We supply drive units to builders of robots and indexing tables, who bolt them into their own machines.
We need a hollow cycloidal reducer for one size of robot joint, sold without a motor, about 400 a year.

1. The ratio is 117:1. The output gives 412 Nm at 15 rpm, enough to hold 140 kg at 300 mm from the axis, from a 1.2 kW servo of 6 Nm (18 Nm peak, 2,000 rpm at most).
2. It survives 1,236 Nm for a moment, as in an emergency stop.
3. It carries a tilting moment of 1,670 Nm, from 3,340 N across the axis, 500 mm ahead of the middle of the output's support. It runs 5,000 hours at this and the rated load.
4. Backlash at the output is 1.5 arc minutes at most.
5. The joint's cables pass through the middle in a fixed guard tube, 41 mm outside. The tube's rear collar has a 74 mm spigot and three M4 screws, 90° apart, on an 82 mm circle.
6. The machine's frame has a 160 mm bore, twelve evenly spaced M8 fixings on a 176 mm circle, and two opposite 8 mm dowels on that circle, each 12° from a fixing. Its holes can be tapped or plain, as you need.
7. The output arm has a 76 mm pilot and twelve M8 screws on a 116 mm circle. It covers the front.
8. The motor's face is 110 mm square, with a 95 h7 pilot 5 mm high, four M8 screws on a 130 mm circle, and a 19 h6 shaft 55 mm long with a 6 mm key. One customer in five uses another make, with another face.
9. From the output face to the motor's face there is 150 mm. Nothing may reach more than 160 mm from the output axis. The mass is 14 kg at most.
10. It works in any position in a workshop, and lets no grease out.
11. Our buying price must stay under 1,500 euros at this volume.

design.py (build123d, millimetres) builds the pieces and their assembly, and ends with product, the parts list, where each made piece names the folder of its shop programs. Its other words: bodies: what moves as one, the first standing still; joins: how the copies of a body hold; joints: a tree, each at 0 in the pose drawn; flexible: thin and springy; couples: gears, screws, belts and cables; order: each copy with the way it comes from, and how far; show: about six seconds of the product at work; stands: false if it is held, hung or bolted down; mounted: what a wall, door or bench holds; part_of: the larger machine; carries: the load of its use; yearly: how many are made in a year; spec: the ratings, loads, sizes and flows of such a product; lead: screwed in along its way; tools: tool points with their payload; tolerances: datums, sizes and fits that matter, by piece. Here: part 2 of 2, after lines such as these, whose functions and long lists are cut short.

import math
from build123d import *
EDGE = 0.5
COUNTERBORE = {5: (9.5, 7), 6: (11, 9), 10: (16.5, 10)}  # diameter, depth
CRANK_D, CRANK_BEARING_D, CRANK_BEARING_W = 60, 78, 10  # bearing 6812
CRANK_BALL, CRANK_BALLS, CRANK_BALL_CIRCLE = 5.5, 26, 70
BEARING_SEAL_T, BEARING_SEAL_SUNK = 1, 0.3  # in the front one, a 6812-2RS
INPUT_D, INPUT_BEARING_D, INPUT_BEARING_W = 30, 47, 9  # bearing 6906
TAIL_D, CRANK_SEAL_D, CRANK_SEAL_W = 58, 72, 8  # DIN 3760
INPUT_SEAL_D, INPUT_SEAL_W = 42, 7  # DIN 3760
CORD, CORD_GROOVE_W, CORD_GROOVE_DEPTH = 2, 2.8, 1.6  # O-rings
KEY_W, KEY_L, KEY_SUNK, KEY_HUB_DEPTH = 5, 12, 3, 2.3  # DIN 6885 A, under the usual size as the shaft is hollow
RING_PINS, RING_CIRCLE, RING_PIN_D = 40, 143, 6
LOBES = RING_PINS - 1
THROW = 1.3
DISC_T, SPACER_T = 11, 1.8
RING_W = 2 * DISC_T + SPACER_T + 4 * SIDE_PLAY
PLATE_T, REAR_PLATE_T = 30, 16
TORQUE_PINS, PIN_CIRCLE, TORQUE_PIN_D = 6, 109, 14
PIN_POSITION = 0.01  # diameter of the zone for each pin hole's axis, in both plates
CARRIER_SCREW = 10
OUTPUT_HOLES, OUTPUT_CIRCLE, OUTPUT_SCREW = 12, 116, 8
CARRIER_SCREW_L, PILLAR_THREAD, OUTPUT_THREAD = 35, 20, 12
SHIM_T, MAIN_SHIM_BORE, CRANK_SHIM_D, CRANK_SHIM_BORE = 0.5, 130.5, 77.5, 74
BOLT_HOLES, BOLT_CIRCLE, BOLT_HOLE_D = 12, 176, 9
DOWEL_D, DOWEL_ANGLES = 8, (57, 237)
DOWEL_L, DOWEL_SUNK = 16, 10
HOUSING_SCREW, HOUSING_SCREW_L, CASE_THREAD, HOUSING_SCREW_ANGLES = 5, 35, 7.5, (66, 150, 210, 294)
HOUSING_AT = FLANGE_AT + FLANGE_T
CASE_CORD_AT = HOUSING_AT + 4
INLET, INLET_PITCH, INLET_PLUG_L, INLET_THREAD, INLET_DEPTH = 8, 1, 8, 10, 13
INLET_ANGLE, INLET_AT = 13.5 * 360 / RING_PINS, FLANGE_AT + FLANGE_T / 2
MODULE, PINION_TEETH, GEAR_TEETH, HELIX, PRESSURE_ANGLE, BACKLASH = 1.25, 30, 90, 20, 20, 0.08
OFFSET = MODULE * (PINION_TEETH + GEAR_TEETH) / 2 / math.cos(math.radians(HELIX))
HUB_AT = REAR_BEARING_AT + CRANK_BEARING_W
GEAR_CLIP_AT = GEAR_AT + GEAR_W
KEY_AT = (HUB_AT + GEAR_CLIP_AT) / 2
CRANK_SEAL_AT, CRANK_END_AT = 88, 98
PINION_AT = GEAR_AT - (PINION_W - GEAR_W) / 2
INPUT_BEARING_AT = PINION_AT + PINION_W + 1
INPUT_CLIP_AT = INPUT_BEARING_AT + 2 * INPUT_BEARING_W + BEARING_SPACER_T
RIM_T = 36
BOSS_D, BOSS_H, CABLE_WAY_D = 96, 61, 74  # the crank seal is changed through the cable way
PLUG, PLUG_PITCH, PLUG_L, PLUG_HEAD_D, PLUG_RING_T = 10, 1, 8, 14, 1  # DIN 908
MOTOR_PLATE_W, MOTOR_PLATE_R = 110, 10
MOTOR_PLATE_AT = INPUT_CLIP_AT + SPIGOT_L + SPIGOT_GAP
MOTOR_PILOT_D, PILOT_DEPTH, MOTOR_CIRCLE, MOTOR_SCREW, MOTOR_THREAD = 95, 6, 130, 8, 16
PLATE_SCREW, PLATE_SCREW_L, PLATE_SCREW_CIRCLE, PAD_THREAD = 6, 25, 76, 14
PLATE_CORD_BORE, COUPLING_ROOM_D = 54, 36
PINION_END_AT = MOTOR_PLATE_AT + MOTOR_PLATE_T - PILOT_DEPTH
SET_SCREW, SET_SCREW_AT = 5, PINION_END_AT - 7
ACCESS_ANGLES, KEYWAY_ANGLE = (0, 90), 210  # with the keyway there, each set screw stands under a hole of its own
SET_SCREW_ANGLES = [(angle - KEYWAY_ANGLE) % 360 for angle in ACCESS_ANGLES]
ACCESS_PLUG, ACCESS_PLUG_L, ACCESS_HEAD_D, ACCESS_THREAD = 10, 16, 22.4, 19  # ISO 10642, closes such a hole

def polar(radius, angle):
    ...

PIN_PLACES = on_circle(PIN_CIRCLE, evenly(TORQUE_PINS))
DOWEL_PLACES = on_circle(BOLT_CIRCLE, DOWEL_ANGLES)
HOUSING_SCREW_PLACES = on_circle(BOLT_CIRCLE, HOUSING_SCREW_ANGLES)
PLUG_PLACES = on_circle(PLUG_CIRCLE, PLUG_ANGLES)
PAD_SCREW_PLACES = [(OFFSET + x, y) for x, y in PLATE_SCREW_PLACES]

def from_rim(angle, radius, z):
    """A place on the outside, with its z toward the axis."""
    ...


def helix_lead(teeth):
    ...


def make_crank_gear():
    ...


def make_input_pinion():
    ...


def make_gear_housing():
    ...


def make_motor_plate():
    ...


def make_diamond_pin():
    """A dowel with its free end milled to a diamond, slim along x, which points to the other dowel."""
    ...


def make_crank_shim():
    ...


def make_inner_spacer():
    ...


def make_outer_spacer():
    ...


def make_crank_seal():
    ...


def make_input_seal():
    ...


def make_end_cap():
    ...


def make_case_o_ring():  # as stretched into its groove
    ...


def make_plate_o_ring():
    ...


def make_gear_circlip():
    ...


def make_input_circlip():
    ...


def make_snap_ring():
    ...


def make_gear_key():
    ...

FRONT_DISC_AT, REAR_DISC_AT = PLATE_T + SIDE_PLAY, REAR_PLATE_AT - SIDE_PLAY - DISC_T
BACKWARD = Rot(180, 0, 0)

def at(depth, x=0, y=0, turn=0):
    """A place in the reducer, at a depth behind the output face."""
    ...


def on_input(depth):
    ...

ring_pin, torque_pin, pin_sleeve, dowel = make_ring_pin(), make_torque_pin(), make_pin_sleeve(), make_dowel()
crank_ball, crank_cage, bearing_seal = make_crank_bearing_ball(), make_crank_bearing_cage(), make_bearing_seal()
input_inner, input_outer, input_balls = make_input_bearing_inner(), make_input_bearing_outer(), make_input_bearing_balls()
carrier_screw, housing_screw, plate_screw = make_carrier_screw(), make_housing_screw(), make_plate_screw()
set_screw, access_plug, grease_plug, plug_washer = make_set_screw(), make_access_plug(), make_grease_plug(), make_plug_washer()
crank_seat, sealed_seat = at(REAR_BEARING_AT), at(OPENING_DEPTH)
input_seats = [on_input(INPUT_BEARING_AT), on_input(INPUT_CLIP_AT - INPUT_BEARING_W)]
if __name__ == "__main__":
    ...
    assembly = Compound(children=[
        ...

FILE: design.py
        *[sealed_seat * Pos(0, 0, z) * bearing_seal
          for z in (BEARING_SEAL_SUNK, CRANK_BEARING_W - BEARING_SEAL_SUNK - BEARING_SEAL_T)],  # Bearing seal
        at(HUB_AT) * make_crank_shim(),  # Crank shim-1
        at(HUB_AT + SHIM_T) * make_snap_ring(),  # Snap ring-1
        at(KEY_AT, TAIL_D / 2 - KEY_SUNK) * make_gear_key(),  # Gear key-1
        at(HUB_AT) * make_crank_gear(),  # Crank gear-1
        at(GEAR_CLIP_AT) * make_gear_circlip(),  # Gear circlip-1
        at(HOUSING_AT) * make_gear_housing(),  # Gear housing-1
        at(CASE_CORD_AT + CORD_GROOVE_W / 2) * make_case_o_ring(),  # Case O-ring-1
        at(CRANK_SEAL_AT + CRANK_SEAL_W) * BACKWARD * make_crank_seal(),  # Crank seal-1
        at(HOUSING_AT + DOWEL_SUNK - DOWEL_L, *DOWEL_PLACES[0]) * dowel,  # Dowel-1
        at(HOUSING_AT + DOWEL_SUNK - DOWEL_L, *DOWEL_PLACES[1], DOWEL_ANGLES[1]) * make_diamond_pin(),  # Diamond pin-1
        *[at(HOUSING_AT + RIM_T - COUNTERBORE[HOUSING_SCREW][1], *place) * housing_screw for place in HOUSING_SCREW_PLACES],  # Housing screw
        *[at(HOUSING_AT + BOSS_H, *place) * plug_washer for place in PLUG_PLACES],  # Plug washer
        *[at(HOUSING_AT + BOSS_H + PLUG_RING_T, *place) * grease_plug for place in PLUG_PLACES],  # Grease plug
        on_input(PINION_AT) * make_input_pinion(),  # Input pinion-1
        on_input(PINION_AT) * make_end_cap(),  # End cap-1
        *[seat * input_outer for seat in input_seats],  # Input bearing outer
        *[seat * input_balls for seat in input_seats],  # Input bearing balls
        *[seat * input_inner for seat in input_seats],  # Input bearing inner
        on_input(INPUT_BEARING_AT + INPUT_BEARING_W) * make_inner_spacer(),  # Inner spacer-1
        on_input(INPUT_BEARING_AT + INPUT_BEARING_W) * make_outer_spacer(),  # Outer spacer-1
        on_input(INPUT_CLIP_AT) * make_input_circlip(),  # Input circlip-1
        *[on_input(SET_SCREW_AT) * Rot(0, 0, angle) * Pos(INPUT_D / 2 - EDGE) * Rot(0, 90, 0) * set_screw for angle in SET_SCREW_ANGLES],  # Set screw
        at(MOTOR_PLATE_AT, OFFSET) * make_motor_plate(),  # Motor plate-1
        at(MOTOR_PLATE_AT + CORD_GROOVE_DEPTH / 2, OFFSET) * make_plate_o_ring(),  # Plate O-ring-1
        at(MOTOR_PLATE_AT + INPUT_SEAL_W, OFFSET) * BACKWARD * make_input_seal(),  # Input seal-1
        *[at(PINION_END_AT - COUNTERBORE[PLATE_SCREW][1], *place) * plate_screw for place in PAD_SCREW_PLACES],  # Plate screw
        *[at(SET_SCREW_AT, OFFSET) * from_rim(angle, MOTOR_PLATE_W / 2, 0) * BACKWARD * access_plug for angle in ACCESS_ANGLES],  # Access plug
    ])


def copies(piece, count, first=1):
    return [f"{piece}-{k}" for k in range(first, first + count)]


def hinge(name, on, place):
    return {"name": name, "type": "hinge", "on": on, "moves": name, "at": list(place.position), "axis": REAR}


def put(names, way, travel=80):
    return {"put": [names] if isinstance(names, str) else names, "from": way, "travel": travel}


def outward(angle):
    return list(at(0, *polar(1, angle)).position - at(0).position)


def bearing(name, k):
    return [f"{name} bearing {part}-{k}" for part in ("outer", "balls", "inner")]


def crank_bearing(k):
    balls = copies("Crank bearing ball", CRANK_BALLS, (k - 1) * CRANK_BALLS + 1)
    return [f"Crank bearing {part}-{k}" for part in ("outer", "cage", "inner")] + balls


def pin_hole_positions(thickness):
    return {"features": [{"at": [*place, thickness / 2], "position": PIN_POSITION} for place in PIN_PLACES]}


FRONT, REAR = [0, -1, 0], [0, 1, 0]
RATIO = LOBES * GEAR_TEETH / PINION_TEETH
MOTOR_TORQUE = 6  # N m of a 1.2 kW servo at 2000 rpm; it gives the rated torque down to an efficiency of 59%
RATED_TORQUE, PAYLOAD = 412, 140  # N m of a size 40 at 15 rpm; kg at 300 from the axis
PEAK, TILTING_MOMENT, TILT_ARM = 3, 1670, 500  # a servo's peak over its rated torque; N m on the main bearings; mm
MAIN_BEARING = {"bought": "thin-section angular contact ball bearing 130x150x12, 40 deg", "material": "bearing steel 100Cr6", "finish": "steel"}
CRANK_BEARING = {"bought": "open ball bearing 6812 TN C3, 60x78x10", "material": "bearing steel 100Cr6", "finish": "steel"}
SEALED_BEARING = {"bought": "sealed ball bearing 6812-2RS C3, 60x78x10", "material": "bearing steel 100Cr6", "finish": "steel"}
INPUT_BEARING = {"bought": "open ball bearing 6906 C3, 30x47x9", "material": "bearing steel 100Cr6", "finish": "steel"}

product = {
    "name": "Hollow cycloidal reducer 40C",
    "yearly": 400,
    "pieces": {
        "Case": {"folder": "case", "material": "alloy steel 42CrMo4", "finish": "steel"},
        "Output plate": {"folder": "output_plate", "material": "alloy steel 42CrMo4", "finish": "steel"},
        "Rear plate": {"folder": "rear_plate", "material": "alloy steel 42CrMo4", "finish": "steel"},
        "Cycloid disc": {"folder": "cycloid_disc", "material": "bearing steel 100Cr6", "finish": "steel"},
        "Crank": {"folder": "crank", "material": "case-hardening steel 16MnCr5", "finish": "polished steel"},
        "Ring pin": {"folder": "ring_pin", "material": "bearing steel 100Cr6", "finish": "steel"},
        "Torque pin": {"folder": "torque_pin", "material": "bearing steel 100Cr6", "finish": "steel"},
        "Pin sleeve": {"folder": "pin_sleeve", "material": "bearing steel 100Cr6", "finish": "steel"},
        "Side washer": {"folder": "side_washer", "material": "bearing steel 100Cr6", "finish": "steel"},
        "Seal sleeve": {"folder": "seal_sleeve", "material": "bearing steel 100Cr6", "finish": "steel"},
        "Disc spacer": {"folder": "disc_spacer", "material": "spring steel", "finish": "steel"},
        "Main shim": {"folder": "main_shim", "material": "spring steel", "finish": "steel"},
        "Crank shim": {"folder": "crank_shim", "material": "spring steel", "finish": "steel"},
        "Inner spacer": {"folder": "inner_spacer", "material": "spring steel", "finish": "steel"},
        "Outer spacer": {"folder": "outer_spacer", "material": "spring steel", "finish": "steel"},
        "Crank gear": {"folder": "crank_gear", "material": "case-hardening steel 16MnCr5", "finish": "steel"},
        "Input pinion": {"folder": "input_pinion", "material": "case-hardening steel 16MnCr5", "finish": "steel"},
        "Gear housing": {"folder": "gear_housing", "material": "aluminium A356", "finish": "#8e8b8a shot-blasted aluminium"},
        "Motor plate": {"folder": "motor_plate", "material": "aluminium 6061-T6", "finish": "aluminium"},
        "Diamond pin": {"folder": "diamond_pin", "material": "steel C45", "finish": "steel"},
        "Main bearing outer": MAIN_BEARING,
        "Main bearing balls": MAIN_BEARING,
        "Main bearing inner": MAIN_BEARING,
        "Crank bearing outer": CRANK_BEARING,
        "Crank bearing cage": {**CRANK_BEARING, "material": "PA6", "finish": "white plastic"},
        "Crank bearing ball": {**CRANK_BEARING, "finish": "polished steel"},
        "Crank bearing inner": CRANK_BEARING,
        "Sealed bearing outer": SEALED_BEARING,
        "Sealed bearing balls": SEALED_BEARING,
        "Sealed bearing inner": SEALED_BEARING,
        "Bearing seal": {**SEALED_BEARING, "material": "rubber NBR", "finish": "black rubber"},
        "Input bearing outer": INPUT_BEARING,
        "Input bearing balls": INPUT_BEARING,
        "Input bearing inner": INPUT_BEARING,
        "Roller set": {"bought": "cylindrical roller and cage bearing 65x77x11", "material": "bearing steel 100Cr6", "finish": "steel"},
        "Main seal": {"bought": "radial shaft seal TC 134x150x15 NBR", "material": "rubber NBR", "finish": "black rubber"},
        "Front seal": {"bought": "radial shaft seal DIN 3760 AS 65x80x7 FKM", "material": "rubber FKM", "finish": "black rubber"},
        "Crank seal": {"bought": "radial shaft seal DIN 3760 AS 58x72x8 FKM", "material": "rubber FKM", "finish": "black rubber"},
        "Input seal": {"bought": "radial shaft seal DIN 3760 AS 30x42x7 FKM", "material": "rubber FKM", "finish": "black rubber"},
        "End cap": {"bought": "rubber-covered sealing end cap VK 26x6.5 NBR", "material": "rubber NBR", "finish": "black rubber"},
        "Case O-ring": {"bought": "ORING 154x2", "material": "rubber NBR"},
        "Plate O-ring": {"bought": f"ORING {PLATE_CORD_BORE}x{CORD}", "material": "rubber NBR"},
        "Gear circlip": {"bought": "circlip DIN 471 58x2", "material": "spring steel", "finish": "blackened steel", "flexible": True},
        "Input circlip": {"bought": "circlip DIN 471 30x1.5", "material": "spring steel", "finish": "blackened steel", "flexible": True},
        "Snap ring": {"bought": "bore circlip without lugs SB 78x2", "material": "spring steel", "finish": "blackened steel", "flexible": True},
        "Gear key": {"bought": f"parallel key DIN 6885 A {KEY_W}x{KEY_W}x{KEY_L}", "material": "steel C45", "finish": "steel"},
        "Dowel": {"bought": f"ISO2338 {DOWEL_D}x{DOWEL_L}"},
        # All screws go in with medium thread locker. The carrier screws are class 12.9, tightened to 55 N m.
        "Carrier screw": {"bought": f"ISO4762 M{CARRIER_SCREW}x{CARRIER_SCREW_L}", "finish": "blackened steel"},
        "Housing screw": {"bought": f"ISO4762 M{HOUSING_SCREW}x{HOUSING_SCREW_L}", "finish": "blackened steel"},
        "Plate screw": {"bought": f"ISO4762 M{PLATE_SCREW}x{PLATE_SCREW_L}", "finish": "blackened steel"},
        "Set screw": {"bought": f"ISO4026 M{SET_SCREW}x{SET_SCREW}", "finish": "blackened steel"},
        "Access plug": {"bought": f"ISO10642 M{ACCESS_PLUG}x{ACCESS_PLUG_L}", "finish": "blackened steel"},
        "Grease plug": {"bought": "screw plug DIN 908 M10x1", "material": "free-cutting steel 11SMnPb30", "finish": "zinc steel",
                        "threads": [{"male": True, "d": PLUG, "pitch": PLUG_PITCH, "from": [0, 0, 0], "to": [0, 0, -PLUG_L]}]},
        "Inlet plug": {"bought": "taper screw plug DIN 906 M8x1", "material": "free-cutting steel 11SMnPb30", "finish": "zinc steel",
                       "threads": [{"male": True, "d": INLET, "pitch": INLET_PITCH, "from": [0, 0, 0], "to": [0, 0, -INLET_PLUG_L]}]},
        "Plug washer": {"bought": "sealing washer DIN 7603 A 10x14x1", "material": "copper", "finish": "copper"},
    },
    # The carrier plates are a matched pair: their pin holes are jig ground in line while they are screwed together.
    # Both get the pair's number etched inside, beside the first pin hole, and neither is replaced singly.
    "tolerances": {"Output plate": pin_hole_positions(PLATE_T), "Rear plate": pin_hole_positions(REAR_PLATE_T)},
    # Ring pins, sleeves, roller sets, ball rows and disc spacers each turn by themselves; they are listed with
    # the body that carries them
    "bodies": {
        "case": ["Case-1"],
        "input": ["Input pinion-1", "End cap-1", "Inner spacer-1", "Input circlip-1", *copies("Input bearing inner", 2), *copies("Set screw", 2)],
        "crank": ["Crank-1", "Crank gear-1", "Gear key-1", "Gear circlip-1", "Seal sleeve-1", "Side washer-1", "Crank bearing inner-1",
                  "Sealed bearing inner-1"],
        "front disc": ["Cycloid disc-1", "Roller set-1"],
        "rear disc": ["Cycloid disc-2", "Roller set-2"],
        "output": ["Output plate-1", "Rear plate-1", "Main shim-1", "Crank shim-1", "Snap ring-1", *copies("Torque pin", TORQUE_PINS),
                   *copies("Pin sleeve", TORQUE_PINS), *copies("Carrier screw", TORQUE_PINS), *copies("Main bearing inner", 2),
                   *copies("Disc spacer", TORQUE_PINS), "Front seal-1", "Crank bearing outer-1", "Crank bearing cage-1",
                   *copies("Crank bearing ball", CRANK_BALLS), "Sealed bearing outer-1", "Sealed bearing balls-1", *copies("Bearing seal", 2)],
    },
    "joins": [
        *[[name, "Rear plate-1", "press"] for name in copies("Torque pin", TORQUE_PINS)],
        *[[name, "Case-1", "press"] for name in ("Main seal-1", *copies("Main bearing outer", 2))],
        *[[name, "Gear housing-1", "press"] for name in ("Crank seal-1", "Dowel-1", "Diamond pin-1", *copies("Input bearing outer", 2))],
        *[[name, "Crank-1", "press"] for name in ("Seal sleeve-1", "Crank bearing inner-1", "Sealed bearing inner-1")],
        *[[name, "Input pinion-1", "press"] for name in copies("Input bearing inner", 2)],
        ["Main bearing inner-1", "Output plate-1", "press"],
        ["Main bearing inner-2", "Rear plate-1", "press"],
        ["Sealed bearing outer-1", "Output plate-1", "press"],
        *[[name, "Sealed bearing outer-1", "press"] for name in copies("Bearing seal", 2)],
        ["Crank bearing outer-1", "Rear plate-1", "press"],
        ["Front seal-1", "Output plate-1", "press"],
        ["End cap-1", "Input pinion-1", "press"],
        ["Input seal-1", "Motor plate-1", "press"],
    ],
    "joints": [
        hinge("input", "case", at(INPUT_BEARING_AT + INPUT_BEARING_W, OFFSET)),
        hinge("output", "case", at(PLATE_T + RING_W / 2)),
        # The crank runs in the output's two plates, on the case's axis; its turn is counted from the case
        hinge("crank", "case", at(PLATE_T + RING_W / 2)),
        hinge("front disc", "crank", at(FRONT_DISC_AT + DISC_T / 2, THROW)),
        hinge("rear disc", "crank", at(REAR_DISC_AT + DISC_T / 2, -THROW)),
    ],
    "couples": [
        {"follows": "crank", "drive": "input", "ratio": -PINION_TEETH / GEAR_TEETH, "between": ["Crank gear-1", "Input pinion-1"]},
        # The discs' lobes roll on the ring pins, one lobe back for each turn of the crank, and take all six sleeves with
        # them; each ratio names one disc and one sleeve
        {"follows": "output", "drive": "crank", "ratio": -1 / LOBES, "between": ["Pin sleeve-1", "Cycloid disc-1"]},
        {"follows": "front disc", "drive": "output", "ratio": RING_PINS, "between": ["Cycloid disc-1", "Pin sleeve-4"]},
        {"follows": "rear disc", "drive": "output", "ratio": RING_PINS, "between": ["Cycloid disc-2", "Pin sleeve-1"]},
    ],
    # The outer partner of each bearing fit is warmed, so that no pressing force passes through the balls.
    "order": [
        {"put": ["Rear plate-1"]},
        put(copies("Torque pin", TORQUE_PINS), FRONT),
        put(bearing("Main", 2), FRONT),
        put("Case-1", FRONT),
        put(copies("Ring pin", RING_PINS), FRONT),
        put("Cycloid disc-2", FRONT),
        {"group": "crank", "steps": [
            {"put": ["Crank-1"]}, put("Roller set-1", FRONT), put("Roller set-2", REAR)]},
        put("@crank", FRONT, 100),
        put(copies("Disc spacer", TORQUE_PINS), FRONT),
        put("Cycloid disc-1", FRONT),
        put(copies("Pin sleeve", TORQUE_PINS), FRONT),
        put("Seal sleeve-1", FRONT),
        # The front crank bearing comes greased, with a seal on both sides.
        # The main shim is picked from the measured case, carrier and bearings, for 0.015 to 0.02 of preload (3 to 5 kN).
        # To open the carrier, a bridge on the output holes presses on the pins' ends and draws the plate off.
        {"group": "output plate", "steps": [
            {"put": ["Output plate-1"]}, put([*bearing("Sealed", 1), *copies("Bearing seal", 2)], REAR), put("Front seal-1", REAR),
            put("Main shim-1", REAR), put(bearing("Main", 1), REAR)]},
        put("@output plate", FRONT),  # with its pair number over the rear plate's
        put(copies("Carrier screw", TORQUE_PINS), FRONT),
        put("Main seal-1", FRONT),
        put("Side washer-1", REAR),
        put(crank_bearing(1), REAR),
        put("Crank shim-1", REAR),
        put("Snap ring-1", REAR),
        {"put": ["Gear key-1"], "path": [[(KEY_SUNK + 1) * v for v in outward(0)], [0, 40, 0]]},
        put("Crank gear-1", REAR),
        put("Gear circlip-1", REAR),
        put("Case O-ring-1", REAR),
        {"group": "housing", "steps": [{"put": ["Gear housing-1"]}, put(["Dowel-1", "Diamond pin-1"], FRONT)]},
        put("@housing", REAR),
        put(copies("Housing screw", 4), REAR),
        put("Crank seal-1", REAR),
        {"group": "input", "steps": [
            {"put": ["Input pinion-1"]}, put("End cap-1", FRONT),
            put(bearing("Input", 1), REAR), put(["Inner spacer-1", "Outer spacer-1"], REAR),
            put(bearing("Input", 2), REAR), put("Input circlip-1", REAR),
            *[put(name, outward(angle), 20) for name, angle in zip(copies("Set screw", 2), ACCESS_ANGLES)]]},
        {**put("@input", REAR, 50), "lead": helix_lead(PINION_TEETH), "at": list(on_input(PINION_AT).position)},
        {"group": "motor plate", "steps": [{"put": ["Motor plate-1"]}, put("Input seal-1", FRONT), put("Plate O-ring-1", FRONT)]},
        put("@motor plate", REAR),  # a fitting sleeve takes the seal's lip over the set screws' holes
        put(copies("Plate screw", 4), REAR),
        *[put(name, outward(angle), 30) for name, angle in zip(copies("Access plug", 2), ACCESS_ANGLES)],
        # Grease is pumped in at the case's inlet. It passes the ring pins, discs, sleeves and rollers, then both rear bearings,
        # and comes out at the housing's upper port. It fills two thirds of the free room, and the lip seals hold it warm.
        put("Inlet plug-1", outward(INLET_ANGLE), 20),
        put(copies("Plug washer", 2), REAR),
        put(copies("Grease plug", 2), REAR),
    ],
    "show": [{"move": {"input": 180 * RATIO}, "seconds": 4}, {"move": {"input": 90 * RATIO}, "seconds": 2}],
    "tools": [{"on": "Output plate-1", "at": list(at(0).position), "payload_kg": PAYLOAD}],
    "stands": False,
    "mounted": ["Case-1"],
    # The joint's own output member covers the front crank bearing. Its guard tube, 41 across at most, passes through the
    # turning bore, and is centred in the housing's cable way and screwed to the seat round it.
    "part_of": "robot joint",
    "carries": [{"on": ["Output plate-1"], "newtons": 10 * PAYLOAD}],
    "spec": {
        "grams": 12000,
        "work": [{"drive": "input", "by": "motor", "out": "output", "travel": 360 / RATIO, "newtons": 1000 * RATED_TORQUE,
                  "rated": 1000 * MOTOR_TORQUE}],
        "loads": [{"joint": "output", "newton_metres": PEAK * RATED_TORQUE}, {"joint": "input", "newton_metres": PEAK * MOTOR_TORQUE},
                  {"on": "Output plate-1", "newtons": 1000 * TILTING_MOMENT / TILT_ARM, "way": [0, 0, -1],
                   "at": list(at(PLATE_T + RING_W / 2 - TILT_ARM).position)}],
        "mates": [["Output plate-1", f"PCD {OUTPUT_CIRCLE}"], ["Case-1", f"PCD {BOLT_CIRCLE}"], ["Motor plate-1", f"PCD {MOTOR_CIRCLE}"]],
    },
}
